Subject: Beach cleaning robot, first five

Hello,

We are a start-up that will keep tourist beaches clean for coastal councils. We need a self-driving, battery-powered robot that collects litter from dry sand. The first two must be with our beach crews before next summer, and after that we expect five a year.

It should pick up drinks cans, half-litre bottles and bottle caps that lie on the sand or in its top 25 mm. We want a strip at least 250 mm wide at 0.5 m/s or more, with the sand left on the beach. It carries 15 kg in at least 15 litres, and one person empties it without tools. A shift is 3 hours at an average of 450 W. Our trailer has chargers for 25.6 V batteries, at 20 A.

The robot has to pass a 900 mm gate and stand in a trailer with 1,600 mm of floor and 1,150 mm under the cover. Empty, it may weigh 120 kg. On the way to work it must pass over a 50 mm stone lying between its wheels or tracks. Hitting a buried stone at full speed must not break anything.

There will be children about. Contact anywhere across the front must stop it. It also needs stop buttons front and rear and a stop by radio, and it must never restart by itself. Sand, salt spray and sun are daily conditions, so the electrics need IP54 or better.

We can pay about 20,000 euros a unit, with no separate budget for moulds. Our builder is a small welding and prototyping shop. Without moulds it can make plastic parts up to about 450 mm long.

Please tell us early about anything that you can't meet.

Regards,
Operations lead

**Design reasoning**

**What soft sand asks of the drive**

At the limits of the brief the robot weighs 120 + 15 = 135 kg, or 1,324 N. I assume a rolling resistance of 0.25 on dry sand and 80 N of drag at the pick-up.

Four wheels are the cheap choice. Wheels 234 across and 90 wide, sunk by 15 mm, each touch over 115 mm, so they press with 1,324 / (4 x 115 x 90) = 32 kPa. Two tracks 90 wide on a wheelbase of 700 press with 1,324 / (2 x 700 x 90) = 10.5 kPa. I take tracks and buy them, since a rubber belt needs a mould.

The track's pitch radius is 95.5 mm, so 60 rpm gives 0.6 m/s. Driving straight takes (0.25 x 1,324 + 80) / 2 x 0.0955 = 20 N m per side. Turning on the spot with a side friction of 0.5 takes about 35 N m. Each gear motor gives 48 N m rated and 96 peak. Two straight units of about 250 mm don't fit into the 448 mm between the legs, so the gearboxes are right-angled and the motors lie along the frame.

Each stainless axle runs in two 6204 bearings, 34 mm apart between centres. If one axle carries a whole side, the weight alone loads the outer bearing with 662 x 47 / 34 = 915 N, against a static rating of about 6.5 kN. Between the wheels, a sprung rocker with two pairs of rollers holds the track down.

**Picking up litter, not the beach**

A cut of 250 x 25 mm at 0.5 m/s moves 3.1 litres of sand a second, about 5 kg. Lifted to a sieve at the bin, that would fill the 15 kg payload in three seconds. So the sand has to leave on the way: ramp, trough, belt and bin floor all have slots 5 mm wide, which hold back a bottle cap.

A brush 305 mm wide sweeps litter up a 30-degree ramp. Its fingers are polyurethane and reach 125 mm from the axis, so the motor's 4.5 N m gives 36 N at their tips. Fixed blades between the fingers peel litter off. The throat between blades and ramp is about 77 mm, enough for a half-litre bottle of about 65.

A cleated belt then climbs 688 mm. At 30 degrees this would take 1,190 mm of the 1,600 allowed, with brush and bin still to fit. At 60 degrees it takes 397. The cleats are 308 mm apart, so a bottle can lie between two of them. Five kilograms on the belt need about 2 N m of the motor's 8.

**Meeting a buried stone**

Brush, ramp and belt form one head, which swings on a cross rod 670 mm above the sand. At work it rides on two skids, with the lip 32 mm below their soles, and slots in its lugs let it rise freely.

At 0.6 m/s the loaded robot carries 135 x 0.6² / 2 = 24 J. A rigidly held head would need 16 mm of give at the lift actuator's 1,500 N, and nothing there gives that much. So the actuator hangs on a preloaded spring that yields 40 mm between 340 and 1,300 N, which takes (340 + 1,300) / 2 x 0.04 = 33 J.

The preload also has to carry the head. Even with its estimated 22 kg all at the lip, the pull is 216 x 547 / 458 = 258 N, so the spring stays at rest during lifting. Raised by 7 degrees, the lip clears the ground by 74 mm. On soft sand the treads sink by about 16, so a 50 mm stone needs 50 + 16 = 66 under the frame. Legs that reach down to 62 would miss that by 4, so their feet and the bearing housings' flanges end at 66.

**A bin that one person can empty**

The bin stands under the belt's upper end and leans back with it. It holds about 20 litres. The hood opens by 45 degrees on two gas springs, two toggle latches let go, and the bin slides up the slope by two hand holes. A vibration motor shakes sand through its floor; six rubber mounts keep most of the shaking out of the frame.

**Frame and skin without moulds**

The frame is welded from 6061 aluminium, mostly square tube 30 x 3 and laser-cut plate 8 thick. I estimate it at 17 kg. In steel of the same sections it would weigh 32 kg more, which breaks the mass limit, and it would rust. Plates that steering bends most get doublers.

If moulds for the covers cost 10,000 euros, the first year's five robots would carry 2,000 each, a tenth of the price. So the covers are 43 sections printed in PA12 powder, 3 mm thick, painted, and at most 375 long, within the shop's 450 mm. Glue ribs stiffen the seams, and the ten side skirts are one shape.

Track wheels are printed too, with steel sleeves under their screws so that the nylon isn't crushed. Hubs, housings and rollers are turned. The head's plates are 5052 sheet, while the ramp and the skids, which scrape the sand, are 316 stainless.

**Power, stopping and moving cables**

A 25.6 V, 60 Ah battery holds 1,536 Wh, or 3.4 hours at 450 W. At 20 A it recharges in about three hours.

Two stop buttons, a front safety edge, the radio receiver and a hood switch lie in series with the coils of two contactors. Any of them cuts the drives, and springs close the track brakes. Only the start button or the hand transmitter is to start the robot again.

Cables to the head and the lift cross in free loops about 310, 380 and 270 mm long, held at both ends, so that the head can swing without pulling on them.

**Building and reaching things**

Frame and head are welded and painted first. Axles and motors follow, then the finished head on its rod. Each track is laid round its wheels and bogie on the bench, and all slide onto the hubs together. Cradle, electrics, covers and bin come last. The idlers slide 5 mm either way and are clamped from inside, so a track is tensioned with its wheel on. The nose lifts off after four screws to reach battery and fuses.

**Check against the brief**

- Cans, half-litre bottles, caps: they fit the throat; the catch rate is to be tested on sand. Larger bottles don't pass.
- Top 25 mm: met on the drawing, with the lip at 32; to be tested.
- Strip of 250 mm: met, 305.
- Speed of 0.5 m/s: met, 0.6.
- Sand left behind: to be tested first, as all depends on the slots shedding it fast enough.
- 15 kg and 15 litres: met in volume, with about 20 litres; whether cradle and mounts bear 15 kg over bumps has to be worked out. Bottles will fill the bin long before 15 kg.
- Emptying by one person without tools: no tools are needed, but for one person it is missed as drawn, since a bin with 15 kg in it is a heavy lift at arm's length. So it must get two slotted baskets, lifted out singly with 7.5 kg each. Each would be narrower than a half-litre bottle is long, so how to keep bottles from lying across both has to be worked out. Then one person's lift is to be tested.
- 3 hours at 450 W: met with a new battery, which still holds 12% after a shift; ageing will use that up, so it is replaced once it holds only 1,350 / 25.6 = 53 Ah. At work I reckon with 20 A, or 512 W, which would empty even a new one in 3.0 hours. The average draw is to be tested; above 450 W, a larger battery is needed.
- Trailer's charger: met, with a 25.6 V battery and a 20 A socket.
- Gate and trailer: met. The robot is 1,397 long over safety edge and rear button, 750 wide and 1,000 high. That is as drawn; the bumper asked for below may add 1,600 - 1,397 = 203 to the length.
- 120 kg: about 103 by estimate, so met as drawn, but over my own budget of 90. The changes asked for here must fit into the 17 kg left. To be weighed with them.
- 50 mm stone: met on firm ground, 66. On soft sand the treads sink by about 16 and leave 66 - 16 = 50, with nothing to spare, so there it isn't shown. The gearboxes hang at 67, so trimming the frame further would gain only 1 mm, and how deep the treads really sink is to be measured. If it is more, larger wheels must raise the axles.
- Buried stone: missed as drawn. The spring takes 33 J against 24, but that is enough only if the drives stop pushing at once. So a switch must cut their forward push as soon as the spring yields, but leave reverse free, as the robot has to back off the stone. Its seat beside the spring and the way of its cable have to be worked out, since all 11 places in the signal entry are taken. In yielding, the head also presses its skids about 41 mm into the sand; the load from that must be worked out. The test must show that the 9 J left suffice.
- Contact across the front: missed at the corners and low down. The safety edge covers 340 of 750 mm, ahead of the brush, and begins about 280 mm above the sand; beside and below it only camera and lidar watch. A bumper in the stop loop must cover all 750 mm, as low as the litter allows, and give way until the robot stands. Whether it then clears your trailer's ramp is to be checked. Under the skirts, 210 to 280 above the sand, children can reach tracks and brush, so these need guards.
- Stops front, rear and by radio: all three are there, but the rear one's height is missed: it is only 370 mm above the sand, and the sides have none. The rear one must move up onto the hood, to 600 or more as is usual. A cable that follows the hood's swing has to be worked out for it.
- No restart by itself: not shown. The board is to wait for a start button, but its circuit and program aren't in the model yet. They must be designed so that no single fault starts the robot.
- Self-driving: computer, cameras and lidar are there; the software is still to be written and tested.
- IP54: missed at the terminals of contactors, fuses and battery, and behind the isolator, the buttons and the charging socket, which all sit open outside the sealed case. They need sealed boxes or caps, to be tested with the case.
- Salt spray and sun: open. Stainless screws in aluminium need insulating against corrosion, and paint and plastics a salt and sunlight test.
- First two before next summer: to be confirmed with the shop, which can start only after the changes asked for here; no cover waits for a mould.
- 20,000 euros: not costed, which must be done before release. Printed covers, laser-cut plates and bought tracks and drives serve it.

Two more points are unsolved: the idlers have no recoil spring, so a stone in a track loads the axles directly. A sum must show that they bear it, or the idlers get springs. A person standing on a corner skirt brings it close to the nylon's strength, so it isn't a step. Children will climb on it all the same, so it must be strengthened until it bears a person with a margin of two. The front corners reach 430 mm past the idlers' axles, so whether the robot tips under that person is to be calculated, then tested too; if it does, weight must move back.

The model that follows doesn't have these changes yet. All of them hold up its release to your builder.

design.py (build123d, millimetres) builds the pieces and their assembly, and ends with product, the parts list, where each made piece names the folder of its shop programs. Its other words: bodies: what moves as one, the first standing still; joins: how the copies of a body hold; joints: a tree, each at 0 in the pose drawn; stops: copies that meet at the end of a range; loops: pins that close a linkage; couples: gears, screws, belts and cables; rolls: how it runs on the floor; springs: their two ends; cables: drawn only; order: each copy with the way it comes from, and how far; show: about six seconds of the product at work; along: threaded on before the wire is fixed; digs: goes into the ground; carries: the load of its use; yearly: how many are made in a year; spec: the ratings, loads, sizes and flows of such a product; drives: what moves each axis; tools: tool points with their payload; tolerances: datums, sizes and fits that matter, by piece. Part 1 of 5:

FILE: design.py
"""Tracked beach cleaning robot. The sloped nose is the front (+x); left is +y. Copy 1 of a pair is on the right."""

import math
from functools import cache

from build123d import *


def polar(centre, radius, degrees):
    return centre[0] + radius * math.cos(math.radians(degrees)), centre[1] + radius * math.sin(math.radians(degrees))


def ring(diameter, count, start=0):
    return [polar((0, 0), diameter / 2, start + 360 * k / count) for k in range(count)]


def corners(length, width, centre=(0, 0)):
    return [(centre[0] + a * length / 2, centre[1] + b * width / 2) for a in (-1, 1) for b in (-1, 1)]


def screws_across(centre, apart):
    return [(centre[0] + side * apart / 2, centre[1]) for side in (-1, 1)]


SIDES = (-1, 1)
CLEAR = {3: 3.4, 4: 4.5, 5: 5.5, 6: 6.6, 8: 9, 10: 10.5, 12: 12.5}  # clearance holes
PITCH = {3: 0.5, 4: 0.7, 5: 0.8, 6: 1, 8: 1.25, 10: 1.5, 22: 1.5}
TAPPING_D, TAPPING_PILOT, TAPPING_SHORT, TAPPING_LONG = 4.2, 3.4, 16, 22  # ST4.2 screws in nylon
LEAD_IN = 0.5
EDGE_BREAK = 0.2  # brushed off the open cut edges of pieces too long to tumble

# Covers
SHELL_REAR, SHELL_FRONT, SHELL_HALF, SHELL_R = -475, 710, 260, 140
SHOULDER_Z, BROW_X, NOSE_ANGLE = 856, 220, 40  # where the roof's radius begins, and where the nose begins to fall
WALL, RIB, HEAVY_RIB = 3, 14, 6  # sections are glued to each other at ribs
HOOD_PROUD, HOOD_SEAMS = 4, (-280, -82)
HOOD_FOOT, BAND_TOP, BAND_FOOT, NOSE_TOP = 547, 553, 485, 680
HOOD_EDGE = [(-600, HOOD_FOOT), (-28, HOOD_FOOT, 60), (228, 847, 25), (-56, 1020), (-600, 1020)]
HOOD_RIBS = [(-600, BAND_TOP), (-60, BAND_TOP), (90, 740), (90, 880), (-58, 880), (-58, 1020), (-600, 1020)]
HOOD_LAND = 1.6  # the slanted front edge of the roof ends in an upright land
WAIST = [(-600, BAND_FOOT), (2, BAND_FOOT, 165), (163, NOSE_TOP, 30), (800, NOSE_TOP)]  # between white and navy
CANOPY_EDGE = [*WAIST, (800, 1020), (-68, 1020), (218, 846, 20), (-31, BAND_TOP, 54), (-600, BAND_TOP)]
BAND_SEAM, CANOPY_SEAM_Z, CANOPY_SEAM_X, PANEL_SEAMS = -130, 640, 300, (-150, 190, 545)  # sections that fit the printer
BAND_SCREWS = [(-280, 500), (-84, 500)]
PANEL_SCREWS = [(-280, 471), (-123, 471), (-84, 471), (215, 471)]
TONGUE_SCREWS = [(216, 665), (312, 665), (408, 665)]
TONGUE_T, TONGUE_ROOM, TONGUE_BOSS = 4, 0.7, 12  # the lip behind the white panel
BAND_DRAINS, PANEL_DRAINS, DRAIN_D = [(-405, 525), (-383, 525)], [(283, 457), (661, 520)], 8
SEAM_W, SEAM_DEEP, REAR_SEAM_Y, ROOF_SEAM_Y, ROOF_SEAM_Z = 1.5, 0.8, 180, 170, (880, 910)
DIMPLES, DIMPLE_D = [(x, 628 + 78 * k) for x in HOOD_SEAMS for k in range(3)], 12
FOOT_SCREWS, FOOT_H = [(SHELL_REAR + 17, 90), (SHELL_FRONT - 17, 90)], 18
HOOD_PIVOT, HOOD_OPEN = (243, 852), 45
HOOD_EYE, STAY_FOOT, ARM_W = (103, 777), (10, 570), 30
ARM_OPEN = math.degrees(math.atan2(HOOD_EYE[1] - HOOD_PIVOT[1], HOOD_EYE[0] - HOOD_PIVOT[0])) - HOOD_OPEN
HOOD_STOP = polar(polar(HOOD_PIVOT, 50, ARM_OPEN), (ARM_W + 13) / 2, ARM_OPEN - 90)  # the open arm meets the head of an M8 screw
CATCH, CATCH_D, CATCH_H = (SHELL_REAR + RIB / 2, 60), 10, 3  # magnets keep the hood shut
HOOD_SWITCH, SWITCH_NOSE, SWITCH_PITCH = (SHELL_REAR + 18, 30), 14, 1  # M12 x 1, under the edge of the hood that opens
SWITCH_SHELF = BAND_TOP - SWITCH_NOSE - 1
SKIRT_REAR, SKIRT_FRONT, SKIRT_HALF = -550, 780, 375
LEDGE_TOP, LEDGE_EDGE, CORNER_FOOT, SKIRT_FOOT = 452, 410, 280, 210
SKIRT_START, SKIRT_PITCH, SKIRT_COUNT, SKIRT_GAP, SKIRT_SCREW_IN = -306, 172, 5, 1, 14
SKIRT_END = SKIRT_START + SKIRT_COUNT * SKIRT_PITCH
SKIRT_MIDDLES = [SKIRT_START + (k + 0.5) * SKIRT_PITCH for k in range(SKIRT_COUNT)]
LEDGE_SCREW_Y, LEDGE_SEAT = SHELL_HALF + 15, 434
REAR_GAP, CONSOLE_HALF, CONSOLE_X = 7, 130, SKIRT_REAR + 2
REAR_GROOVES, FRONT_GROOVES, GROOVE_W, GROOVE_DEEP = (-346,), (600, 638), 8, 2.5
REAR_RIBS, FRONT_RIBS = (-490, -415, -335), (580, 660, 722)  # the corners bear on deck and outriggers with these
RIB_HEEL = 200  # the foremost rib steps down past the deck's edge here
REAR_CORNER_SCREWS = [(SKIRT_START - REAR_GAP - 11, LEDGE_SCREW_Y), (SHELL_REAR - 10, 156)]
FRONT_CORNER_SCREWS = [(SKIRT_END + SKIRT_SCREW_IN, LEDGE_SCREW_Y), (SHELL_FRONT + 15, 110), (SHELL_FRONT + 15, 20)]
CONSOLE_SCREWS = [(SHELL_REAR - 15, side * 100) for side in SIDES]
SKIRT_SCREWS = [(x + end * (SKIRT_PITCH / 2 - SKIRT_SCREW_IN), LEDGE_SCREW_Y) for x in SKIRT_MIDDLES for end in SIDES]
REAR_STOP, CHARGE_SOCKET, START_BUTTON, REAR_CAMERA = (-88, 370), (88, 370), (-88, 312), (0, 370)  # y and z
EDGE_L, EDGE_H, EDGE_Z, EDGE_SCREW_Y, EDGE_PLUG_Y = 340, 30, CORNER_FOOT + 17, 120, 36  # safety edge ahead of the brush
FRONT_STOP, ISOLATOR, CAMERA, LIDAR = (65, 620), (65, 525), (-62, 625), (-62, 535)  # y and z
STOP_H, SENSOR_SCREWS, CAMERA_WINDOW, LIDAR_WINDOW = 39, 84, (66, 20), (56, 40)

# Frame
TUBE, TUBE_WALL, PLATE = 30, 3, 8
RAIL_REAR, RAIL_FRONT, RAIL_IN, RAIL_Z = -420, 590, 232, (265, 403)
LEG_IN = RAIL_IN - PLATE
DECK_Z, DECK_HALF_WIDTH, DECK_T = RAIL_Z[1] + TUBE / 2, 28, 5
DECK_TOP = DECK_Z + DECK_T
CROSS_TUBES = [(RAIL_REAR + TUBE / 2, RAIL_Z[0]), (-110, RAIL_Z[0]), (440, RAIL_Z[1]), (RAIL_FRONT - TUBE / 2, RAIL_Z[1])]
POSTS_X = (CROSS_TUBES[0][0], CROSS_TUBES[2][0])
DOUBLER, DOUBLERS = (76, 116), [(-336, 229), (340, 229)]  # where steering bends the legs most
LEG_WINDOW, LEG_WINDOW_D = (-308, 462), 36  # lightens the rear leg's top, which holds only the covers and one mount of the cradle
TOP_TUBE, LUG_REACH, LUG_T, LUG_IN, LUG_HOLE = (320, 720), 25, 4, 10.5, 6.3
OUTRIGGER, OUTRIGGER_WALL, OUTRIGGER_L, OUTRIGGERS_X = 25, 2, 190, (-408, 638)
OUTRIGGER_Y, OUTRIGGER_Z = RAIL_IN + TUBE + OUTRIGGER / 2, RAIL_Z[1] - (TUBE - OUTRIGGER) / 2
EYE_HOLE, EYE_REACH, EYE_LAP, EYE_Y = 28, 40, 22, 200  # for a shackle, or for a carrying bar of 25 through a pair

# Running gear
WHEELBASE, AXLE_Z, TRACK_Y, TRACK_W = 700, 117, 285, 90
WHEEL_R, WHEEL_TEETH, WHEEL_RIM, WHEEL_PCD, WHEEL_WEB = 91, 12, 9, 88, 8
WEB_HOLE, WEB_HOLES_R = 22, 70
TRACK_PITCH, TRACK_LINKS, TRACK_BODY, LUG_H, LUG_W = 50, 40, 10, 11, 18  # the cords lie 4.5 deep in the body, on the wheels' pitch circle
WHEEL_SLEEVE, GUIDE_SLEEVE = (6.4, 10), (5.3, 8)  # steel sleeves take the screws' force off the nylon: bore, outside
SLEEVE_GRIP = 0.08
WHEEL_IN, WHEEL_OUT = TRACK_Y - TRACK_W / 2 - RAIL_IN, TRACK_Y + TRACK_W / 2 - RAIL_IN

# Axles and their housings, with heights counted outward from the leg's outer face
AXLE_D, COLLAR_D, HUB_SEAT, BEARING_D, BEARING_W, SEAL_D = 20, 30, 25, 47, 14, 40  # 6204 bearings, seal 30 x 40 x 7
BEARINGS_AT, SEAL_AT, HOUSING_END, SPIGOT_D, SPIGOT_L = (-1, 33), 55, 58, 56, 7
HOUSING_D, FLANGE_D, FLANGE_T, HOUSING_PCD, TENSION = 60, 102, 10, 90, 5  # flanges and legs' feet end 66 above the ground, to pass over a stone
BORE_GROOVE, SHAFT_GROOVE = (49.5, 1.85), (19, 1.3)  # DIN 472 47 and DIN 471 20: diameter, width
BORE_CLIP_T, SHAFT_CLIP_T, HUB_WASHER_T = 1.75, 1.2, 4
HUB_AT, HUB_END, HUB_D, HUB_FLANGE_D = 60, 93, 40, 104
AXLE_END, DRIVE_AXLE_START, IDLER_AXLE_START, AXLE_TAP = HUB_END - 1, -80, -7, 22
AXLE_KEY, GEAR_KEY = (8, 30, 4, 7), (6, 50, 3.5, 6)  # DIN 6885: width, length, depth in the shaft, height
HUB_KEY_AT, GEAR_KEY_AT, KEY_RUN_OUT = AXLE_END - AXLE_KEY[1] / 2, -48, 6
HUB_KEYWAY, HUB_KEYWAY_AT = (AXLE_KEY[0], AXLE_KEY[1] + KEY_RUN_OUT, *AXLE_KEY[2:]), HUB_KEY_AT + KEY_RUN_OUT / 2  # open at the axle's end
GEARBOX, GEARBOX_W, THICK_PLATE = 100, 80, 12
CLAMP_PLATE, JACK_X, JACK_Y = 84, 283, LEG_IN - 5.5

# Bogies
ROLLER_X, ROLLER_D, ROLLER_IN, ROLLER_OUT, ROLLER_SEAT, ROLLER_PCD, ROLLER_HOLE = 116, 72, 13, 41, 31, 44, 9
ROLLER_Z = AXLE_Z - WHEEL_R + ROLLER_D / 2
ROCKER_Z, FORK_TOP, GUIDE_FOOT, GUIDE_TOP, STRUT_W, STRUT_TRAVEL, ROCKER_TILT = 80, 120, 150, 192, 38, 8, 3.9
ROCKER_T, ROCKER_SEAT, ROCKER_BORE, ROCKER_CHAMFER, ROCKER_FILLET = 20, 21.99, 10, 0.3, 9
ROLLER_BEARING_W, ROLLER_LIP, ROLLER_SPACER = 6, 1.5, (10.2, 13.5)  # F6900 bearings: width, flange; the spacer between them
ROLLER_FLOAT = 0.2  # the spacer holds the flanges off the rocker's faces, so the nut's force passes the balls by
ROLLER_SPACER_L = ROCKER_T + ROLLER_FLOAT - 2 * (ROLLER_BEARING_W - ROLLER_LIP)
ROCKER_ENDS = [(end * ROLLER_X, ROLLER_Z - ROCKER_Z) for end in SIDES]
BAR, BAR_FOOT, BAR_TOP, BAR_PINS, PIN_D = 12, 98, 180, (108, 166), 4
GUIDE_SCREWS, GUIDE_FLANGE = corners(56, 32, (0, 166)), 8
CARRIER_L, CARRIER_Y, CARRIER_TOP = 80, (12, 24), AXLE_Z + WHEEL_R - 0.3  # shoes under the track's upper run, either side of its lugs
SPRING_D, SPRING_WIRE, SPRING_COILS, SPRING_FREE = 28, 3.8, 3, 35
SPRING_SEAT, SPRING_POCKET = GUIDE_FOOT + 3, SPRING_D + 1  # its upper end lies in a pocket of the guide

# Pick-up head
FOOT_SHAFT, INCLINE, SHAFTS_APART = (160, 150), 60, 794


def on_conveyor(along, above=0):
    return polar(polar(FOOT_SHAFT, along, 180 - INCLINE), above, 90 - INCLINE)


HEAD_SHAFT, HEAD_PIVOT, HEAD_RANGE = on_conveyor(SHAFTS_APART), on_conveyor(600), (-3, 7)
HEAD_AT_WORK = -2  # the skids lie on the sand, into which the treads have sunk; the lip is 32 under it
HEAD_STOP, HORN_L = 7.4, 23  # floating, the head rises until a horn on each plate lies flat under the cross tube
HEAD_IN, HEAD_T = 160, 4
HEAD_OUT = HEAD_IN + HEAD_T
SAND_SLOTS, SAND_SLOT_W, UPPER_SLOTS_AT, UPPER_SLOT_L = (-21, -7, 7, 21), 8, 717, 76
TIE, TIE_WALL, TIES_AT, LIFT_TIE = 25, 3, (130, 660), (318, 338)
BRACE, BRACE_WALL, BRACE_Y, BRACE_LAP = 15, 1.5, 135, 5  # a diagonal under the two ties, which ends so far past their middles
ROD_D, ROD_TAP, SLEEVE_D, SLEEVE_SPIGOT = 16, 20, 28, 22
SHAFT_D, SHAFT_KEY, SHAFT_HALF, UNIT_BOLTS, UNIT_NECK, UNIT_FOOT, UNIT_L = 15, (5, 16, 3, 5), 185, 53, 6.5, 6.5, 19
BELT_R, BELT_T, BELT_W, CLEAT_R, CLEATS, SPROCKET_Y = 40, 3, 310, 100, 6, 95  # a bottle lies lengthwise between two cleats
CLEAT_T, CLEAT_KNEE, CLEAT_LIP, CLEAT_CUP = 4, 80, 22, 38  # the lip leans by an angle the way the belt runs, over the middle of a can
SLIDES_Y, SLIDE_T, SLIDE_END, STRIP_W, STRIP_H, STRIP_T, STRIP_L = (-128, 0, 128), 3, 50, 12, 9, 3, 650
BELT_LUGS, BELT_SEATS, BELT_LUG_R = 78, 11, 5
BRUSH, BRUSH_R, CORE_D, CORE_L, CORE_PIN_Y, COMB_T, COMB_ROOT = (450, 129), 125, 48, 306, 91, 8, 11
FINGERS, FINGER_PITCH, FINGER_GAP, COMB_SPINE = 12, 26, 7, 26
COMB_SCREWS, COMB_SCREW_SEAT, COMB_POCKET = [(17, y) for y in (-117, -39, 39, 117)], 9.5, 8.5
COWL_R, COWL_T, COWL_ARC = 135, 2, (35, 120)
STRIPPER_EDGE, STRIPPER_WALL, STRIPPER_SCREWS = [(32, 270), (77, 190), (COWL_R, 140)], 210, [(20, 8), (85, 8), (185, 8)]  # radius and angle about the brush; along the wall and before it
BOOT_R, BOOT_ARC, BOOT_SLOTS = CLEAT_R + TENSION + 2, (225, 329), [(start, start + 12) for start in range(240, 305, 15)]
SIEVE_W, SIEVE_PITCH, SIEVE_SLOTS = 5, 16, 18
PULLEY_TEETH, PULLEY_PITCH, BRUSH_BELT_TEETH, PULLEY_Y, PULLEY_W, MOTOR_ANGLE = 24, 5, 95, 194, 20, 120
PULLEY_R = PULLEY_TEETH * PULLEY_PITCH / (2 * math.pi)
PULLEYS_APART = (BRUSH_BELT_TEETH - PULLEY_TEETH) * PULLEY_PITCH / 2
BRUSH_MOTOR, MOTOR_PCD, WORM_PCD, WORM_W = polar(BRUSH, PULLEYS_APART, MOTOR_ANGLE), 50, 64, 57
BRUSH_SHAFT_END, HEAD_SHAFT_END, WORM_KEY_Y, PULLEY_KEY_Y = PULLEY_Y + PULLEY_W / 2 - 2, HEAD_OUT + WORM_W - 3, 195, PULLEY_Y - 2
MOTOR_D, MOTOR_PILOT, MOTOR_SLOT, SHIM_T, WORM_OFFSET = 62, 36, 22, 3, 30
MOTOR_FACE = HEAD_IN - SHIM_T
GUARD_SPLIT, GUARD_SEAT, GUARD_H, GUARD_POSTS = 27, 31, 45, (56, 92)
RAMP_ANGLE, RAMP_L, RAMP_T, RAMP_BEND, RAMP_SIDE, RAMP_BOLTS = 30, 178, 3, 4, 30, [(70, 18), (160, 18)]
RAMP_BAR_AT, RAMP_BAR_L = 40, 304
RAMP_LIP = polar(polar(BRUSH, BRUSH_R + 3 + RAMP_T, 270 - RAMP_ANGLE), 26, -RAMP_ANGLE)
SKID_Z, SKID_SOLE, SKID_TIP, SKID_RISE, SKID_W, SKID_T, SKID_BOLTS = 34, 150, 50, 30, 44, 2, 60
FLOAT, FLOAT_REACH = 30, 45  # the head rises freely by the slot in its lugs
TRIP_D, TRIP_WIRE, TRIP_COILS, TRIP_FREE, TRIP_L, TRIP_TRAVEL = 40, 6, 12, 155, 141, 40  # overload spring, from 340 to 1300 N
TRIP_BOLT, TRIP_BOLT_L, TRIP_THREAD, TRIP_SEAT, TRIP_SPIGOT = 10, 200, 32, 4, 14
LIFT_TOP, LIFT_FOOT = (TOP_TUBE[0], TOP_TUBE[1] - TUBE / 2 - THICK_PLATE - LUG_REACH), (LIFT_TIE[0], LIFT_TIE[1] + TIE / 2 + FLOAT_REACH)
LIFT_LENGTH, LIFT_SHUT, LIFT_STROKE = math.dist(LIFT_TOP, LIFT_FOOT), 205, 100

# Bin and shaker
BIN_REAR, BIN_FRONT, BIN_FLOOR, BIN_H, BIN_HALF, BIN_T = -280, -76, 303, 290, 196, 1.5
BIN_LEAN = 1 / math.tan(math.radians(INCLINE))
BIN_X = (BIN_REAR + BIN_FRONT) / 2
BIN_SETBACK, BIN_STEEP = 34, 65  # the front wall is steeper, so that its foot stands clear of the cleats when the head trips
SHAKER_X = BIN_X - BIN_SETBACK / 2
FLOOR_MIDDLE = (SHAKER_X - BIN_X, 0)
REAR_MOUNTS, FRONT_MOUNTS = [(-345, 445), (-308, 375)], [(-112, 335)]  # on rear and middle leg; the full bin leans over the rear ones
MOUNTS, MOUNT_H, CRADLE_T = REAR_MOUNTS + FRONT_MOUNTS, 20, 3
PADS, PAD_T, PAD_SHUT = corners(150 - BIN_SETBACK, 330, FLOOR_MIDDLE), 8, 7  # squeezed, the pads keep about 280 N in each latch
CRADLE_HALF, CRADLE_Z = LEG_IN - MOUNT_H, BIN_FLOOR - PAD_SHUT - CRADLE_T
SHAKER_BOLTS, CRADLE_RIBS, CRADLE_RIB = corners(64, 40, (SHAKER_X, 0)), (-48, 48), (30, 4)
BIN_PLAY, BIN_RAIL_L, BIN_RAIL_W, FLARE_L, FLARE_ANGLE = 0.5, 250, 22, 30, 25
LATCH_UP, GUIDE_UP = 325, 306  # the latch's pivot and the cradle's top edge, up the slope from the middle of the bin's floor
LATCH_T, LATCH_W, LATCH_TAIL, LATCH_HOOK, LATCH_WIRE, LATCH_HOLE = 1.2, 25, -47, 25, 3, 4.3  # toggle latch 75 x 25, with x toward its catch
LATCH_PIVOT, BAIL_PIVOT, LATCH_SCREWS, LATCH_RIVETS = (0, 8.4), (-7, 6), [(-11, 0), (-36, 0)], [(LATCH_HOOK + 9.5, side * 7) for side in SIDES]
LATCH_OPEN, BAIL_OPEN, BAIL_CLEAR = 110, 97, 130
LATCH_CENTRE, LATCH_DRAW = 16, 0.6  # passing dead centre, the latches draw the bin so much deeper into its pads

# Electrics, with places counted to the right and upward from the bulkhead's middle
BULKHEAD_X, BULKHEAD_Z, BULKHEAD_H, BULKHEAD_T = 250, 728, 312, 4
CASE_W, CASE_H, CASE_DEEP, LID_T, GASKET_T, GASKET_SHUT = 350, 300, 70, 1.5, 3, 2  # 55 is left before each socket for its plug
CASE_SCREWS = corners(CASE_W - 14, CASE_H - 14)
LID_POSTS = corners((CASE_W - 14) / 3, CASE_H - 14) + [(side * (CASE_W - 14) / 2, 0) for side in SIDES]
LID_SCREWS = CASE_SCREWS + LID_POSTS
ENTRIES, ENTRY_HEIGHT, ENTRY_SCREWS = [-126 + 36 * k for k in range(8)], 22, 300
SIGNALS, BOARD_SIGNALS = [-132 + 24 * k for k in range(12) if k != 7], 7  # the upper entries: so many lead to the board, the rest to the computer
DRIVERS, DRIVER_SIZE = [(-76, -48), (76, -48)], (142, 70)
COMPUTER, COMPUTER_SIZE = (96, 45), (110, 70)
BOARD, BOARD_SIZE, BOARD_T, STANDOFF_H = (-58, 52), (176, 76), 1.6, 10
BOARD_HOLES, BOARD_HOLE_D = [(x, y) for x in (-83, -18, 22, 83) for y in (-33, 21) if (x, y) != (22, -33)], 3.2
BOARD_PLUGS = [(x - BOARD[0], 31) for x in SIGNALS[:BOARD_SIGNALS]]  # hood switch, contactor coils, supply, front stop, safety edge, console, receiver
BOARD_LINKS = [(-42, -31), (63, -31), (81, -7)]  # track driver, tool driver, computer
SWITCHGEAR, SWITCHGEAR_SCREWS = [(-150, 60), (-70, 60), (120, -110), (-110, 115)], 56  # two contactors, main fuse, logic fuse
RECEIVER, RECEIVER_SIZE = (75, 105), (90, 44)
BATTERY_X, BATTERY_SIZE, BATTERY_FEET = (CROSS_TUBES[2][0] + CROSS_TUBES[3][0]) / 2, (175, 330, 215), (80, 360)
ANTENNA = (150, -60)

# Service loops to the head and the lift
MOTOR_LEAD, LIFT_LEAD, LEADS_Z = 7, 6, 545  # diameters; the height of their runs under the bulkhead
CLIP_W, CLIP_BAND, CLIP_T, CLIP_LINER, CLIP_REACH, CLIP_HOLE = 12, 9, 1, 1.5, 11, 4.3  # rubber-lined clips, DIN 3016
CLIP_SPACER_D, CLIP_SPACER_L = 8, 35  # puts the head's loops midway between head and frame
BRUSH_CLIPS = [((235, 462), -15), ((270, BRUSH_MOTOR[1] + CLIP_REACH), -90)]  # on hood post and head plate: the screw, and the angle from it to the cable
CONVEYOR_CLIPS = [((200, 550), -70), (on_conveyor(585, WORM_OFFSET + CLIP_REACH), 270 - INCLINE)]
POST_CLIP_SCREWS, HEAD_CLIP_SCREWS = ([spot for spot, _ in clips] for clips in zip(BRUSH_CLIPS, CONVEYOR_CLIPS))
LIFT_CLIP, LIFT_CLIP_EAR = (98, LEADS_Z + CLIP_REACH - BULKHEAD_Z), 20  # on an ear under the bulkhead
LOOP_Y = (HEAD_OUT + LEG_IN) / 2
BRUSH_LOOP = [(x, -LOOP_Y, z) for x, z in ((161, 372), (150, 356), (215, 277), (233, 278))]  # about 310 long between its clips
CONVEYOR_LOOP = [(x, LOOP_Y, z) for x, z in ((126, 513), (70, 507), (-57, 583), (-77, 615))]  # about 380
LIFT_LOOP = [(297, -135, 530), (322, -133, 502), (357, -22, 505), (357, -7, 526)]  # about 270, from clip to plug
GROMMET_LIP = 2

LOW = (Align.CENTER, Align.CENTER, Align.MIN)


def profile(points):
    """A face through points (x, y) or (x, y, corner radius)."""
    with BuildSketch() as flat:
        with BuildLine():
            Polyline(*[p[:2] for p in points], close=True)
        make_face()
        for x, y, radius in (p for p in points if len(p) == 3):
            fillet(flat.vertices().sort_by_distance((x, y, 0))[0], radius)
    return flat.sketch


def folded(points, thickness, radius):
    """The section of a sheet whose outer face runs through points, bending to the left."""
    ways = [(Vector(b) - Vector(a)).normalized() for a, b in zip(points, points[1:])]
    inner = []
    for point, before, after in zip(points, [ways[0], *ways], [*ways, ways[-1]]):
        mitre = Vector(0, 0, 1).cross(before + after) * (thickness / (1 + before.dot(after)))
        inner.append((point[0] + mitre.X, point[1] + mitre.Y))
    return profile([points[0], *[(*p, radius + thickness) for p in points[1:-1]], points[-1], inner[-1], *[(*p, radius) for p in inner[-2:0:-1]], inner[0]])


def channel(half, height, thickness, radius):
    return folded([(-half, height), (-half, 0), (half, 0), (half, height)], thickness, radius)


def pins(spots, diameter, start, end, plane=Plane.XY, mode=Mode.ADD):
    """Round features at spots of a plane, between two heights above it."""
    with Locations([plane.location * Pos(*spot, (start + end) / 2) for spot in spots]):
        Cylinder(diameter / 2, abs(end - start), mode=mode)


def holes(spots, diameter, start=-500, end=500, plane=Plane.XY):
    pins(spots, diameter, start, end, plane, Mode.SUBTRACT)


def block(xs, ys, zs, mode=Mode.ADD):
    with Locations((min(xs), min(ys), min(zs))):
        Box(*(abs(b - a) for a, b in (xs, ys, zs)), align=Align.MIN, mode=mode)


def side_pins(spots, diameter, start, end, mode=Mode.ADD):
    """The same along y, at places (x, z)."""
    pins(spots, diameter, -start, -end, Plane.XZ, mode)


def side_holes(spots, diameter, start=-500, end=500):
    side_pins(spots, diameter, start, end, Mode.SUBTRACT)


def mirrored(piece):
    with BuildPart() as other:
        add(piece)
        mirror(about=Plane.XZ, mode=Mode.REPLACE)
    return other.part


def deburred(blank):
    """A cut blank with the edges of its outline and its slots broken on both sides."""
    with BuildPart() as piece:
        add(blank)
        contours = [wire.edges() for face in piece.faces().filter_by(Plane.XY) for wire in face.wires()]
        chamfer([edge for edges in contours if len(edges) > 1 for edge in edges], EDGE_BREAK)
    return piece.part


# Covers: printed in sections, glued and painted


@cache
def dome(grow):
    """The body above the waist, grown outward by so much."""
    low = 300
    nose = BROW_X + (SHOULDER_Z - low) / math.tan(math.radians(NOSE_ANGLE))
    with BuildPart() as body:
        with BuildSketch(Plane.XZ):
            add(profile([(SHELL_REAR + SHELL_R, low), (nose, low), (BROW_X, SHOULDER_Z), (SHELL_REAR + SHELL_R, SHOULDER_Z)]))
        extrude(amount=SHELL_HALF - SHELL_R, both=True)
        offset(amount=SHELL_R + grow, kind=Kind.ARC)
    return body.part


def plan(rear, front, half, grow=0):
    with BuildSketch() as flat:
        with Locations(((rear + front) / 2, 0)):
            RectangleRounded(front - rear + 2 * grow, 2 * (half + grow), SHELL_R + grow)
    return flat.sketch


@cache
def tub(grow):
    """The upright body below the waist."""
    with BuildPart() as body:
        with BuildSketch():
            add(plan(SHELL_REAR, SHELL_FRONT, SHELL_HALF, grow))
        extrude(amount=NOSE_TOP + 20)
    return body.part


def across(outline):
    with BuildPart() as prism:
        with BuildSketch(Plane.XZ):
            add(profile(outline))
        extrude(amount=SKIRT_HALF + 20, both=True)
    return prism.part


def section(body, grow, outline, ribs, xs, zs, rib=WALL):
    """The left wall of a body within an outline and a box, with ribs where the box cuts it."""
    with BuildPart() as rim:
        block(xs, (0, 400), zs)
        block((xs[0] + rib, xs[1] - rib), (WALL, 500), (zs[0] + rib, zs[1] - rib), Mode.SUBTRACT)
        add(across(ribs), mode=Mode.INTERSECT)
    with BuildPart() as room:
        add(body(grow - WALL))
        add(rim.part, mode=Mode.SUBTRACT)
    with BuildPart() as wall:
        block(xs, (0, 400), zs)
        add(across(outline), mode=Mode.INTERSECT)
        add(body(grow), mode=Mode.INTERSECT)
        add(body(grow - RIB), mode=Mode.SUBTRACT)
        add(room.part, mode=Mode.SUBTRACT)
    return wall.part


def hood_section(column, row, rib=WALL):
    xs, zs = (-550, *HOOD_SEAMS, 280), (500, SHOULDER_Z, 1050)
    with BuildPart() as wall:
        add(section(dome, HOOD_PROUD, HOOD_EDGE, HOOD_RIBS, xs[column:column + 2], zs[row:row + 2], rib))
        side_holes(DIMPLES, DIMPLE_D, SHELL_HALF + HOOD_PROUD - SEAM_DEEP)
    return wall.part


def seam(body, grow, xs, ys, zs):
    """The groove that a thin box leaves in a body's skin."""
    with BuildPart() as groove:
        block(xs, ys, zs)
        add(body(grow - SEAM_DEEP), mode=Mode.SUBTRACT)
    return groove.part


def rear_seam():
    return seam(tub, 0, (SHELL_REAR, SHELL_REAR + SHELL_R), (REAR_SEAM_Y, REAR_SEAM_Y + SEAM_W), (DECK_Z, BAND_TOP + 1))


def cover_bosses(spots):
    """Bosses that reach from the wall to the frame's uprights."""
    side_pins(spots, 14, RAIL_IN, SHELL_HALF - 1)
    side_holes(spots, CLEAR[5])


@cache
def rear_hood():
    with BuildPart() as hood:
        add(hood_section(0, 0))
        rear = SHELL_REAR - HOOD_PROUD
        with BuildSketch(Plane.XZ):  # finger grip
            add(profile([(rear + 1, HOOD_FOOT), (rear - 9, HOOD_FOOT, 1), (rear - 9, HOOD_FOOT + 4), (rear + 1, HOOD_FOOT + 14)]))
        extrude(amount=-100)
        block((rear + 1, SHELL_REAR + RIB), (CATCH[1] - 10, CATCH[1] + 10), (BAND_TOP, BAND_TOP + HEAVY_RIB))  # rests on the band
        holes([CATCH], CATCH_D + 0.1, BAND_TOP, BAND_TOP + CATCH_H)
    return hood.part


def make_hood_rear_left():
    with BuildPart() as hood:
        add(rear_hood())
        x, y = HOOD_SWITCH
        block((SHELL_REAR - HOOD_PROUD + 1, x + 6), (y - 10, y + 10), (BAND_TOP, BAND_TOP + HEAVY_RIB))  # carries the switch's magnet
        holes([HOOD_SWITCH], 6.1, BAND_TOP, BAND_TOP + 3)
    return hood.part


def make_hood_rear_right():
    return mirrored(rear_hood())


@cache
def make_roof_rear_left():
    xs, (low, high) = (SKIRT_REAR, HOOD_SEAMS[0] + 1), ROOF_SEAM_Z
    with BuildPart() as roof:
        add(hood_section(0, 1))
        add(seam(dome, HOOD_PROUD, xs, (ROOF_SEAM_Y, SKIRT_HALF), (low, low + SEAM_W)), mode=Mode.SUBTRACT)
        add(seam(dome, HOOD_PROUD, xs, (ROOF_SEAM_Y, ROOF_SEAM_Y + SEAM_W), (low, high)), mode=Mode.SUBTRACT)
    return roof.part


def make_roof_rear_right():
    return mirrored(make_roof_rear_left())


def make_hood_middle():
    return hood_section(1, 0)


def make_roof_middle():
    return hood_section(1, 1)


@cache
def make_hood_front_left():
    arm_in, arm_out = RAIL_IN + 0.5, RAIL_IN + 12
    with BuildPart() as hood:
        add(hood_section(2, 0))
        with BuildSketch(Plane.XZ.offset(-arm_in)):  # hinge arm, behind the canopy
            middle = tuple((a + b) / 2 for a, b in zip(HOOD_PIVOT, HOOD_EYE))
            with Locations(middle):
                SlotCenterPoint((0, 0), (HOOD_PIVOT[0] - middle[0], HOOD_PIVOT[1] - middle[1]), ARM_W)
        extrude(amount=arm_in - arm_out)
        side_pins([HOOD_EYE], ARM_W, arm_in, SHELL_HALF + HOOD_PROUD - 1)
        side_pins([HOOD_EYE], 15, LEG_IN, arm_in)
        side_holes([HOOD_PIVOT], 8.3)
        side_holes([HOOD_EYE], 6, LEG_IN, LEG_IN + 13)  # heat-set insert M5
    return hood.part


def make_hood_front_right():
    return mirrored(make_hood_front_left())


@cache
def make_roof_front_left():
    tip, top = HOOD_EDGE[2:4]
    slant, reach = (tip[0] - top[0]) / (top[1] - tip[1]), SHELL_R + HOOD_PROUD - WALL + HOOD_LAND
    with BuildPart() as roof:
        add(hood_section(2, 1, HEAVY_RIB))
        with BuildSketch(Plane.XY.offset(SHOULDER_Z)):  # the land on the front edge
            with Locations((tip[0] - slant * (SHOULDER_Z - tip[1]), SHELL_HALF - SHELL_R)):
                Ellipse(slant * reach, reach)
                Rectangle(2 * slant * reach, SHELL_HALF, align=(Align.CENTER, Align.MAX))
        extrude(amount=SHELL_R + HOOD_PROUD, mode=Mode.SUBTRACT)
    return roof.part


def make_roof_front_right():
    return mirrored(make_roof_front_left())


def canopy_section(xs, zs, rib=WALL):
    ribs = [(-600, BAND_FOOT - 10), (180, BAND_FOOT - 10), (180, NOSE_TOP + 20), (800, NOSE_TOP + 20), (800, 1050), (-600, 1050)]
    return section(dome, 0, CANOPY_EDGE, ribs, xs, zs, rib)


def tongue(xs, screws):
    """A lip behind the white panel, which bears only on the bosses of its screws."""
    inside = SHELL_HALF - WALL
    block(xs, (inside - TONGUE_ROOM - TONGUE_T, inside - TONGUE_ROOM), (NOSE_TOP - 24, NOSE_TOP + 12))
    block(xs, (inside - 1, inside + 1), (NOSE_TOP + 1, NOSE_TOP + 12))
    side_pins(screws, TONGUE_BOSS, inside - 14, inside - TONGUE_ROOM)
    with BuildSketch(Plane.XZ.offset(TONGUE_ROOM - inside)) as pads:  # their ramps lead the lip in
        with Locations(screws):
            Circle(TONGUE_BOSS / 2)
    extrude(pads.sketch, amount=-TONGUE_ROOM, taper=60)
    side_holes(screws, TAPPING_PILOT)


@cache
def rear_band():
    with BuildPart() as band:
        add(canopy_section((-550, BAND_SEAM), (BAND_FOOT, BAND_TOP), HEAVY_RIB))
        cover_bosses(BAND_SCREWS[:1])
        side_holes(BAND_DRAINS, DRAIN_D)
        add(rear_seam(), mode=Mode.SUBTRACT)
        holes([(SHELL_REAR + SHELL_R, SHELL_HALF - SHELL_R)], 2 * (SHELL_R - HEAVY_RIB), BAND_TOP - RIB, BAND_TOP)  # room for the bin's corner
        holes([CATCH], CATCH_D + 0.1, BAND_TOP - CATCH_H, BAND_TOP)
    return band.part


def make_band_rear_left():
    with BuildPart() as band:
        add(rear_band())
        x, y = HOOD_SWITCH
        holes([HOOD_SWITCH], 28, SWITCH_SHELF, BAND_TOP)
        block((SHELL_REAR + 1, x + 12), (y - 15, y + 15), (SWITCH_SHELF, SWITCH_SHELF + HEAVY_RIB))  # shelf for the hood switch
        holes([HOOD_SWITCH], CLEAR[12], SWITCH_SHELF, BAND_TOP)
    return band.part


def make_band_rear_right():
    return mirrored(rear_band())


@cache
def make_band_side_left():
    with BuildPart() as band:
        add(canopy_section((BAND_SEAM, CANOPY_SEAM_X), (450, CANOPY_SEAM_Z)))
        cover_bosses(BAND_SCREWS[1:])
    return band.part


def make_band_side_right():
    return mirrored(make_band_side_left())


def under_rib(xs, start):
    """A strip of the lip that carries the nose's rear edge."""
    with BuildPart() as strip:
        block(xs, (0, 400), (NOSE_TOP + 20, 1050))
        add(dome(start - RIB), mode=Mode.INTERSECT)
        add(dome(-RIB - 0.3 - WALL), mode=Mode.SUBTRACT)
    return strip.part


@cache
def make_canopy_left():
    with BuildPart() as canopy:
        add(canopy_section((BAND_SEAM, CANOPY_SEAM_X), (CANOPY_SEAM_Z, 1050)))
        add(under_rib((CANOPY_SEAM_X - WALL, CANOPY_SEAM_X), 1))
        add(under_rib((CANOPY_SEAM_X - 1, CANOPY_SEAM_X + 5.5), -0.3))
        tongue((PANEL_SEAMS[1] + 10, CANOPY_SEAM_X), TONGUE_SCREWS[:1])
        side_pins([HOOD_PIVOT], 16, RAIL_IN + 12.5, RAIL_IN + 30)
        side_holes([HOOD_PIVOT], 8.3)
    return canopy.part


def make_canopy_right():
    return mirrored(make_canopy_left())


@cache
def make_nose_left():
    """The nose lifts off after four screws, to reach battery, fuses and actuator."""
    with BuildPart() as nose:
        add(canopy_section((CANOPY_SEAM_X, 780), (CANOPY_SEAM_Z, 1050)))
        tongue((CANOPY_SEAM_X, TONGUE_SCREWS[-1][0] + 9), TONGUE_SCREWS[1:])
    return nose.part


def make_nose_right():
    return mirrored(make_nose_left())


def panel_section(column, zs=(400, 750)):
    xs = (-550, *PANEL_SEAMS, 780)[column:column + 2]
    outline = [(-600, DECK_TOP), (800, DECK_TOP), *WAIST[::-1]]
    ribs = [(-600, 400), (800, 400), (800, 720), (450, 720), (450, NOSE_TOP - 30), (-600, NOSE_TOP - 30)]
    return section(tub, 0, outline, ribs, xs, zs)


def nose_ledge(xs):
    """The flat top of the white panel, on which the navy nose stands."""
    with BuildPart() as ledge:
        block(xs, (0, 400), (NOSE_TOP - WALL, NOSE_TOP))
        add(tub(-1), mode=Mode.INTERSECT)
        add(dome(-10), mode=Mode.SUBTRACT)
    return ledge.part


def panel_foot(spot, wall_x):
    """A foot that is screwed to the deck from below."""
    block((spot[0] + math.copysign(9, spot[0] - wall_x), wall_x), (spot[1] - 12, spot[1] + 12), (DECK_TOP, DECK_TOP + FOOT_H))
    holes([spot], TAPPING_PILOT, DECK_TOP, DECK_TOP + FOOT_H)


@cache
def make_panel_rear_left():
    with BuildPart() as panel:
        add(panel_section(0, (DECK_TOP, BAND_FOOT)))
        add(rear_seam(), mode=Mode.SUBTRACT)
        cover_bosses(PANEL_SCREWS[:1])
        panel_foot(FOOT_SCREWS[0], SHELL_REAR + 1)
    return panel.part


def make_panel_rear_right():
    return mirrored(make_panel_rear_left())


@cache
def make_panel_middle_left():
    with BuildPart() as panel:
        add(panel_section(1))
        cover_bosses(PANEL_SCREWS[1:3])
    return panel.part


def make_panel_middle_right():
    return mirrored(make_panel_middle_left())


@cache
def make_panel_side_left():
    with BuildPart() as panel:
        add(panel_section(2))
        add(nose_ledge((440, PANEL_SEAMS[2])))
        cover_bosses(PANEL_SCREWS[3:])
        side_holes(TONGUE_SCREWS, CLEAR[4])
        side_holes(PANEL_DRAINS[:1], DRAIN_D)
    return panel.part


def make_panel_side_right():
    return mirrored(make_panel_side_left())


@cache
def front_panel():
    with BuildPart() as panel:
        add(panel_section(3))
        add(nose_ledge((PANEL_SEAMS[2], 780)))
        side_holes(PANEL_DRAINS[1:], DRAIN_D)
        panel_foot(FOOT_SCREWS[1], SHELL_FRONT - 1)
    return panel.part


def make_panel_front_left():
    with BuildPart() as panel:
        add(front_panel())
        holes([FRONT_STOP, ISOLATOR], 22.3, SHELL_FRONT - 10, SHELL_FRONT, Plane.YZ)  # 22 mm control units
    return panel.part


def sensor_window(x, spot, window):
    """An opening and two screw holes in an end wall."""
    with BuildSketch(Plane.YZ.offset(x)) as opening:
        with Locations(spot):
            RectangleRounded(window[0] + 1, window[1] + 1, 6.5)
            with GridLocations(SENSOR_SCREWS, 0, 2, 1):
                Circle(CLEAR[4] / 2)
    extrude(opening.sketch, amount=WALL, both=True, mode=Mode.SUBTRACT)


def make_panel_front_right():
    with BuildPart() as panel:
        add(mirrored(front_panel()))
        sensor_window(SHELL_FRONT, CAMERA, CAMERA_WINDOW)
        sensor_window(SHELL_FRONT, LIDAR, LIDAR_WINDOW)
    return panel.part


@cache
def apron(inset):
    """The skirt's body with its sloping ledge, or the room inside it."""
    with BuildPart() as body:
        with BuildSketch(Plane.XY.offset(LEDGE_EDGE - 0.8 * inset)):
            add(plan(SKIRT_REAR, SKIRT_FRONT, SKIRT_HALF, -inset))
        with BuildSketch(Plane.XY.offset(LEDGE_TOP - 0.8 * inset)):
            add(plan(SHELL_REAR, SHELL_FRONT, SHELL_HALF, -inset))
        loft(ruled=True)
        extrude(body.faces().sort_by(Axis.Z)[0], amount=LEDGE_EDGE - SKIRT_FOOT + inset)
    return body.part


def skirt_section(xs, inner_y, foot, screws, ribs=()):
    """A length of the left skirt, with end walls, pads that stand on the deck, and ribs that stand on an outrigger."""
    rib_faces = [(x - HEAVY_RIB / 2, x + HEAVY_RIB / 2) for x in ribs]
    with BuildPart() as room:
        add(apron(WALL))
        block((xs[0] + WALL, xs[1] - WALL), (inner_y + WALL, 500), (0, 500), Mode.INTERSECT)
        pins(screws, 20, DECK_TOP, 500, mode=Mode.SUBTRACT)
        for faces in rib_faces:
            block(faces, (0, 500), (OUTRIGGER_Z + OUTRIGGER / 2, 500), Mode.SUBTRACT)
            block(faces, (OUTRIGGER_Y + OUTRIGGER / 2 + 1, 500), (OUTRIGGER_Z - OUTRIGGER / 2, 500), Mode.SUBTRACT)
    with BuildPart() as skirt:
        block(xs, (inner_y, 500), (foot, 500))
        add(apron(0), mode=Mode.INTERSECT)
        add(room.part, mode=Mode.SUBTRACT)
        add(tub(0.5), mode=Mode.SUBTRACT)
        with BuildSketch():  # the end walls clear the deck, the rails and the tracks
            add(plan(SHELL_REAR, SHELL_FRONT, SHELL_HALF, DECK_HALF_WIDTH + 1))
        extrude(amount=DECK_TOP, mode=Mode.SUBTRACT)
        with BuildSketch():
            add(plan(SKIRT_REAR, SKIRT_FRONT, SKIRT_HALF, -RIB - WALL))
        extrude(amount=LEDGE_EDGE - 25, mode=Mode.SUBTRACT)
        holes(screws, CLEAR[5])
        holes(screws, 11, LEDGE_SEAT, 500)
    return skirt.part


def make_side_skirt():
    half = (SKIRT_PITCH - SKIRT_GAP) / 2
    screws = [(end * (SKIRT_PITCH / 2 - SKIRT_SCREW_IN), LEDGE_SCREW_Y) for end in SIDES]
    fall = math.degrees(math.atan2(LEDGE_TOP - LEDGE_EDGE, SKIRT_HALF - SHELL_HALF))
    ledge = Plane(Pos(0, (SHELL_HALF + SKIRT_HALF) / 2, (LEDGE_TOP + LEDGE_EDGE) / 2) * Rot(-fall, 0, 0))
    with BuildPart() as skirt:
        add(skirt_section((-half, half), 0, SKIRT_FOOT, screws))
        with BuildSketch(ledge.offset(-WALL / 2)):  # beads under the grooves
            with GridLocations(SKIRT_PITCH / 3, 0, 2, 1):
                SlotOverall(100, 14, rotation=90)
        extrude(amount=-4)
        with BuildSketch(ledge):
            with GridLocations(SKIRT_PITCH / 3, 0, 2, 1):
                SlotOverall(94, GROOVE_W, rotation=90)
        extrude(amount=GROOVE_DEEP, both=True, mode=Mode.SUBTRACT)
    return skirt.part


def ledge_strips(xs, grow, deep):
    """Strips across the ledge, down to so far under it."""
    with BuildPart() as strips:
        with BuildSketch(Plane.XY.offset(LEDGE_EDGE - RIB)):
            with Locations([(x, (SHELL_HALF + SKIRT_HALF) / 2) for x in xs]):
                SlotCenterToCenter(80, GROOVE_W + 2 * grow, rotation=90)
        extrude(amount=LEDGE_TOP - LEDGE_EDGE + RIB)
        add(apron(deep), mode=Mode.SUBTRACT)
    return strips.part


def corner_skirt(xs, inner_y, screws, ribs, grooves):
    with BuildPart() as corner:
        add(ledge_strips(grooves, WALL, GROOVE_DEEP + WALL))  # beads under the grooves
        add(apron(WALL / 2), mode=Mode.INTERSECT)
        add(skirt_section(xs, inner_y, CORNER_FOOT, screws, ribs))
        add(ledge_strips(grooves, 0, GROOVE_DEEP), mode=Mode.SUBTRACT)
    return corner.part


@cache
def make_rear_corner_left():
    return corner_skirt((-600, SKIRT_START - REAR_GAP), CONSOLE_HALF, REAR_CORNER_SCREWS, REAR_RIBS, REAR_GROOVES)


def make_rear_corner_right():
    return mirrored(make_rear_corner_left())

@cache
def make_front_corner_left():
    with BuildPart() as corner:
        add(corner_skirt((SKIRT_END + SKIRT_GAP, 850), SKIRT_GAP / 2, FRONT_CORNER_SCREWS, FRONT_RIBS, FRONT_GROOVES))
        block((FRONT_RIBS[-1] - HEAVY_RIB, FRONT_RIBS[-1] + HEAVY_RIB), (0, RIB_HEEL), (OUTRIGGER_Z, DECK_TOP), Mode.SUBTRACT)
        for y, d in ((EDGE_SCREW_Y, CLEAR[4]), (EDGE_PLUG_Y, CLEAR[12])):  # for the safety edge
            holes([(y, EDGE_Z)], d, SKIRT_FRONT - RIB, SKIRT_FRONT, Plane.YZ)
    return corner.part


def make_front_corner_right():
    return mirrored(make_front_corner_left())


def make_console():
    """The dark bay between the rear corners; the controls stand proud of its back."""
    half, rear, front, sunk = CONSOLE_HALF - 0.5, CONSOLE_X, SHELL_REAR - 0.5, 6
    deck_edge = SHELL_REAR - DECK_HALF_WIDTH - 1
    with BuildPart() as console:
        with BuildSketch(Plane.XZ):
            add(profile([(rear, CORNER_FOOT), (deck_edge, CORNER_FOOT), (deck_edge, DECK_TOP), (front, DECK_TOP), (front, LEDGE_TOP - sunk), (rear, LEDGE_EDGE - sunk)]))
        extrude(amount=half, both=True)
        with BuildSketch(Plane.XZ):  # hollow from the front
            add(profile([(rear + WALL, CORNER_FOOT + WALL), (deck_edge, CORNER_FOOT + WALL), (deck_edge, DECK_TOP), (rear + WALL, LEDGE_EDGE - sunk - 2)]))
        extrude(amount=half - WALL, both=True, mode=Mode.SUBTRACT)
        holes([REAR_STOP, CHARGE_SOCKET, START_BUTTON], 22.3, rear, rear + WALL, Plane.YZ)
        sensor_window(rear, REAR_CAMERA, CAMERA_WINDOW)
        holes(CONSOLE_SCREWS, CLEAR[5], DECK_TOP, 500)
        holes(CONSOLE_SCREWS, 11, LEDGE_SEAT, 500)
    return console.part


# Frame of welded aluminium, its upright plates sketched in x and z

RAIL_L, CROSS_L, POST_L, TOP_TUBE_L = RAIL_FRONT - RAIL_REAR, 2 * RAIL_IN, RAIL_Z[1] - RAIL_Z[0] - TUBE, 2 * LEG_IN
VENT, TIE_VENT = 4, 100  # lets the air out of a tube that is welded shut


def square_tube(length, side, wall, vents=()):
    with BuildPart() as tube:
        with BuildSketch():
            Rectangle(side, side)
            Rectangle(side - 2 * wall, side - 2 * wall, mode=Mode.SUBTRACT)
        extrude(amount=length / 2, both=True)
        if vents:
            side_holes([(0, z) for z in vents], VENT)
    return tube.part


def make_rail():
    return deburred(square_tube(RAIL_L, TUBE, TUBE_WALL))


def make_cross_tube():
    return square_tube(CROSS_L, TUBE, TUBE_WALL, (0,))


def make_post():
    return square_tube(POST_L, TUBE, TUBE_WALL, (0,))


def make_top_tube():
    with BuildPart() as tube:
        add(square_tube(TOP_TUBE_L, TUBE, TUBE_WALL))
        side_holes([(0, 0)], TRIP_SPIGOT)  # H7
    return tube.part


def make_outrigger():
    return square_tube(OUTRIGGER_L, OUTRIGGER, OUTRIGGER_WALL)


def make_tow_eye():
    with BuildPart() as eye:
        with BuildSketch():
            Rectangle(EYE_REACH, TUBE - 6, align=(Align.MIN, Align.CENTER))
            with Locations((EYE_REACH, 0)):
                Circle(EYE_HOLE / 2 + 10)
        extrude(amount=PLATE)
        holes([(EYE_REACH, 0)], EYE_HOLE)
    return eye.part


def rear_leg_blank():
    x, foot = -WHEELBASE / 2, AXLE_Z - FLANGE_D / 2
    with BuildPart() as leg:
        with BuildSketch():
            add(profile([(x - 55, foot, 25), (x + 55, foot, 25), (x + 55, 430, 20), (-264, 455, 10), (-264, 516, 12), (-300, 516, 12), (x - 28, 455, 20), (x - 28, 235, 20), (x - 55, 195, 20)]))
            with Locations((x + 13, 334)):
                SlotOverall(84, 36, rotation=90, mode=Mode.SUBTRACT)
        extrude(amount=PLATE)
        holes([(x, AXLE_Z)], SPIGOT_D + 0.3)
        holes([LEG_WINDOW], LEG_WINDOW_D)
        holes([(x + a, AXLE_Z + b) for a, b in ring(HOUSING_PCD, 4, 45)] + REAR_MOUNTS, CLEAR[6])
        holes([BAND_SCREWS[0], PANEL_SCREWS[0]], 5)
    return leg.part


def make_rear_leg():
    return deburred(rear_leg_blank())


def make_middle_leg():
    with BuildPart() as leg:
        with BuildSketch():
            add(profile([(-42, 136, 10), (42, 136, 10), (42, 285, 20), (-36, 430, 40), (34, 580, 16), (-164, 706, 18), (-138, 440, 40), (-132, 316, 12), (-42, 290, 12)]))
            add(profile([(-52, 465, 6), (-6, 574, 10), (-130, 646, 10), (-117, 516, 10), (-68, 516, 10)]), mode=Mode.SUBTRACT)
            add(profile([(-90, 328, 8), (4, 300, 8), (-40, 382, 8), (-90, 382, 8)]), mode=Mode.SUBTRACT)
        extrude(amount=PLATE)
        holes([HEAD_PIVOT], 8.4)
        holes(FRONT_MOUNTS, CLEAR[6])
        holes([*GUIDE_SCREWS, BAND_SCREWS[1], *PANEL_SCREWS[1:3], STAY_FOOT], 5)
    return leg.part


def make_front_leg():
    x, foot = WHEELBASE / 2, AXLE_Z - FLANGE_D / 2
    with BuildPart() as leg:
        with BuildSketch():
            add(profile([(x - 75, foot + 10, 25), (x + 55, foot, 25), (x + 55, DECK_Z - 8, 5), (x - 30, DECK_Z - 8, 5), (x - 75, 200, 40)]))
            with Locations((x + 8, 334)):
                SlotOverall(84, 36, rotation=90, mode=Mode.SUBTRACT)
            with Locations((x, AXLE_Z)):  # the idler slides to tension the track
                SlotCenterToCenter(2 * TENSION, SPIGOT_D + 0.3, mode=Mode.SUBTRACT)
                with Locations(ring(HOUSING_PCD, 4, 45)):
                    SlotCenterToCenter(2 * TENSION, CLEAR[6], mode=Mode.SUBTRACT)
        extrude(amount=PLATE)
    return leg.part


def make_hood_post():
    foot = RAIL_Z[1] - TUBE / 2 + 6
    with BuildPart() as post:
        with BuildSketch():
            add(profile([(190, foot, 5), (262, foot, 5), (262, 615, 30), (342, 695, 12), (342, 745, 12), (264, 815, 30), (264, 884, 10), (215, 901, 12), (190, 901, 10)]))
            add(profile([(208, 610, 10), (240, 610, 10), (240, 630, 10), (295, 685, 10), (295, 755, 10), (240, 805, 10), (240, 830, 10), (208, 830, 10)]), mode=Mode.SUBTRACT)
            with Locations((226, 540)):
                SlotOverall(100, 32, rotation=90, mode=Mode.SUBTRACT)
        extrude(amount=PLATE)
        holes(POST_CLIP_SCREWS, 4)
        holes(PANEL_SCREWS[3:], 5)
        holes([HOOD_PIVOT], 6)
        holes([HOOD_STOP], 8)
    return post.part


def make_deck():
    """One half of the flange that carries the covers; the other half is the same, turned over."""
    with BuildPart() as deck:
        with BuildSketch():
            add(plan(SHELL_REAR, SHELL_FRONT, SHELL_HALF, DECK_HALF_WIDTH))
            add(plan(SHELL_REAR, SHELL_FRONT, SHELL_HALF, -DECK_HALF_WIDTH), mode=Mode.SUBTRACT)
            with Locations((sum(POSTS_X) / 2, 0)):  # along the rail it only laps its outer half
                Rectangle(POSTS_X[1] - POSTS_X[0] - 50, 2 * (SHELL_HALF - RIB), mode=Mode.SUBTRACT)
            Rectangle(2000, 400, align=(Align.CENTER, Align.MIN), mode=Mode.INTERSECT)
        extrude(amount=DECK_T)
        holes([*SKIRT_SCREWS, *REAR_CORNER_SCREWS, *FRONT_CORNER_SCREWS, CONSOLE_SCREWS[1]], 5)
        holes(FOOT_SCREWS, CLEAR[5])
    return deck.part


def make_doubler():
    with BuildPart() as doubler:
        with BuildSketch():
            RectangleRounded(*DOUBLER, 15)
        extrude(amount=PLATE)
    return doubler.part


def make_battery_bar():
    with BuildPart() as bar:
        Box(CROSS_TUBES[3][0] - CROSS_TUBES[2][0] - TUBE, TUBE, PLATE, align=LOW)
        holes(screws_across((0, 0), BATTERY_FEET[0]), 6)
    return bar.part


def lug_blank(reach):
    half = TIE / 2 - 2
    with BuildSketch() as blank:
        Circle(half)
        Rectangle(2 * half, reach, align=(Align.CENTER, Align.MAX))
    extrude(blank.sketch, amount=LUG_T)


def make_lift_lug():
    with BuildPart() as lug:
        lug_blank(LUG_REACH)
        holes([(0, 0)], LUG_HOLE)
    return lug.part


def make_float_lug():
    with BuildPart() as lug:
        lug_blank(FLOAT_REACH)
        with BuildSketch():
            with Locations((0, -FLOAT / 2)):
                SlotOverall(FLOAT + 6, LUG_HOLE, rotation=90)
        extrude(amount=LUG_T, mode=Mode.SUBTRACT)
    return lug.part


def make_lift_yoke():
    """The actuator hangs on it, and it hangs on the overload spring's bolt."""
    with BuildPart() as yoke:
        Box(TUBE, 40, THICK_PLATE, align=LOW)
        holes([(0, 0)], TRIP_BOLT)
    return yoke.part


def make_jack_lug():
    with BuildPart() as lug:
        Box(30, 14, THICK_PLATE, align=(Align.CENTER, Align.MIN, Align.MIN))
        holes([(0, LEG_IN - JACK_Y)], 6)
    return lug.part
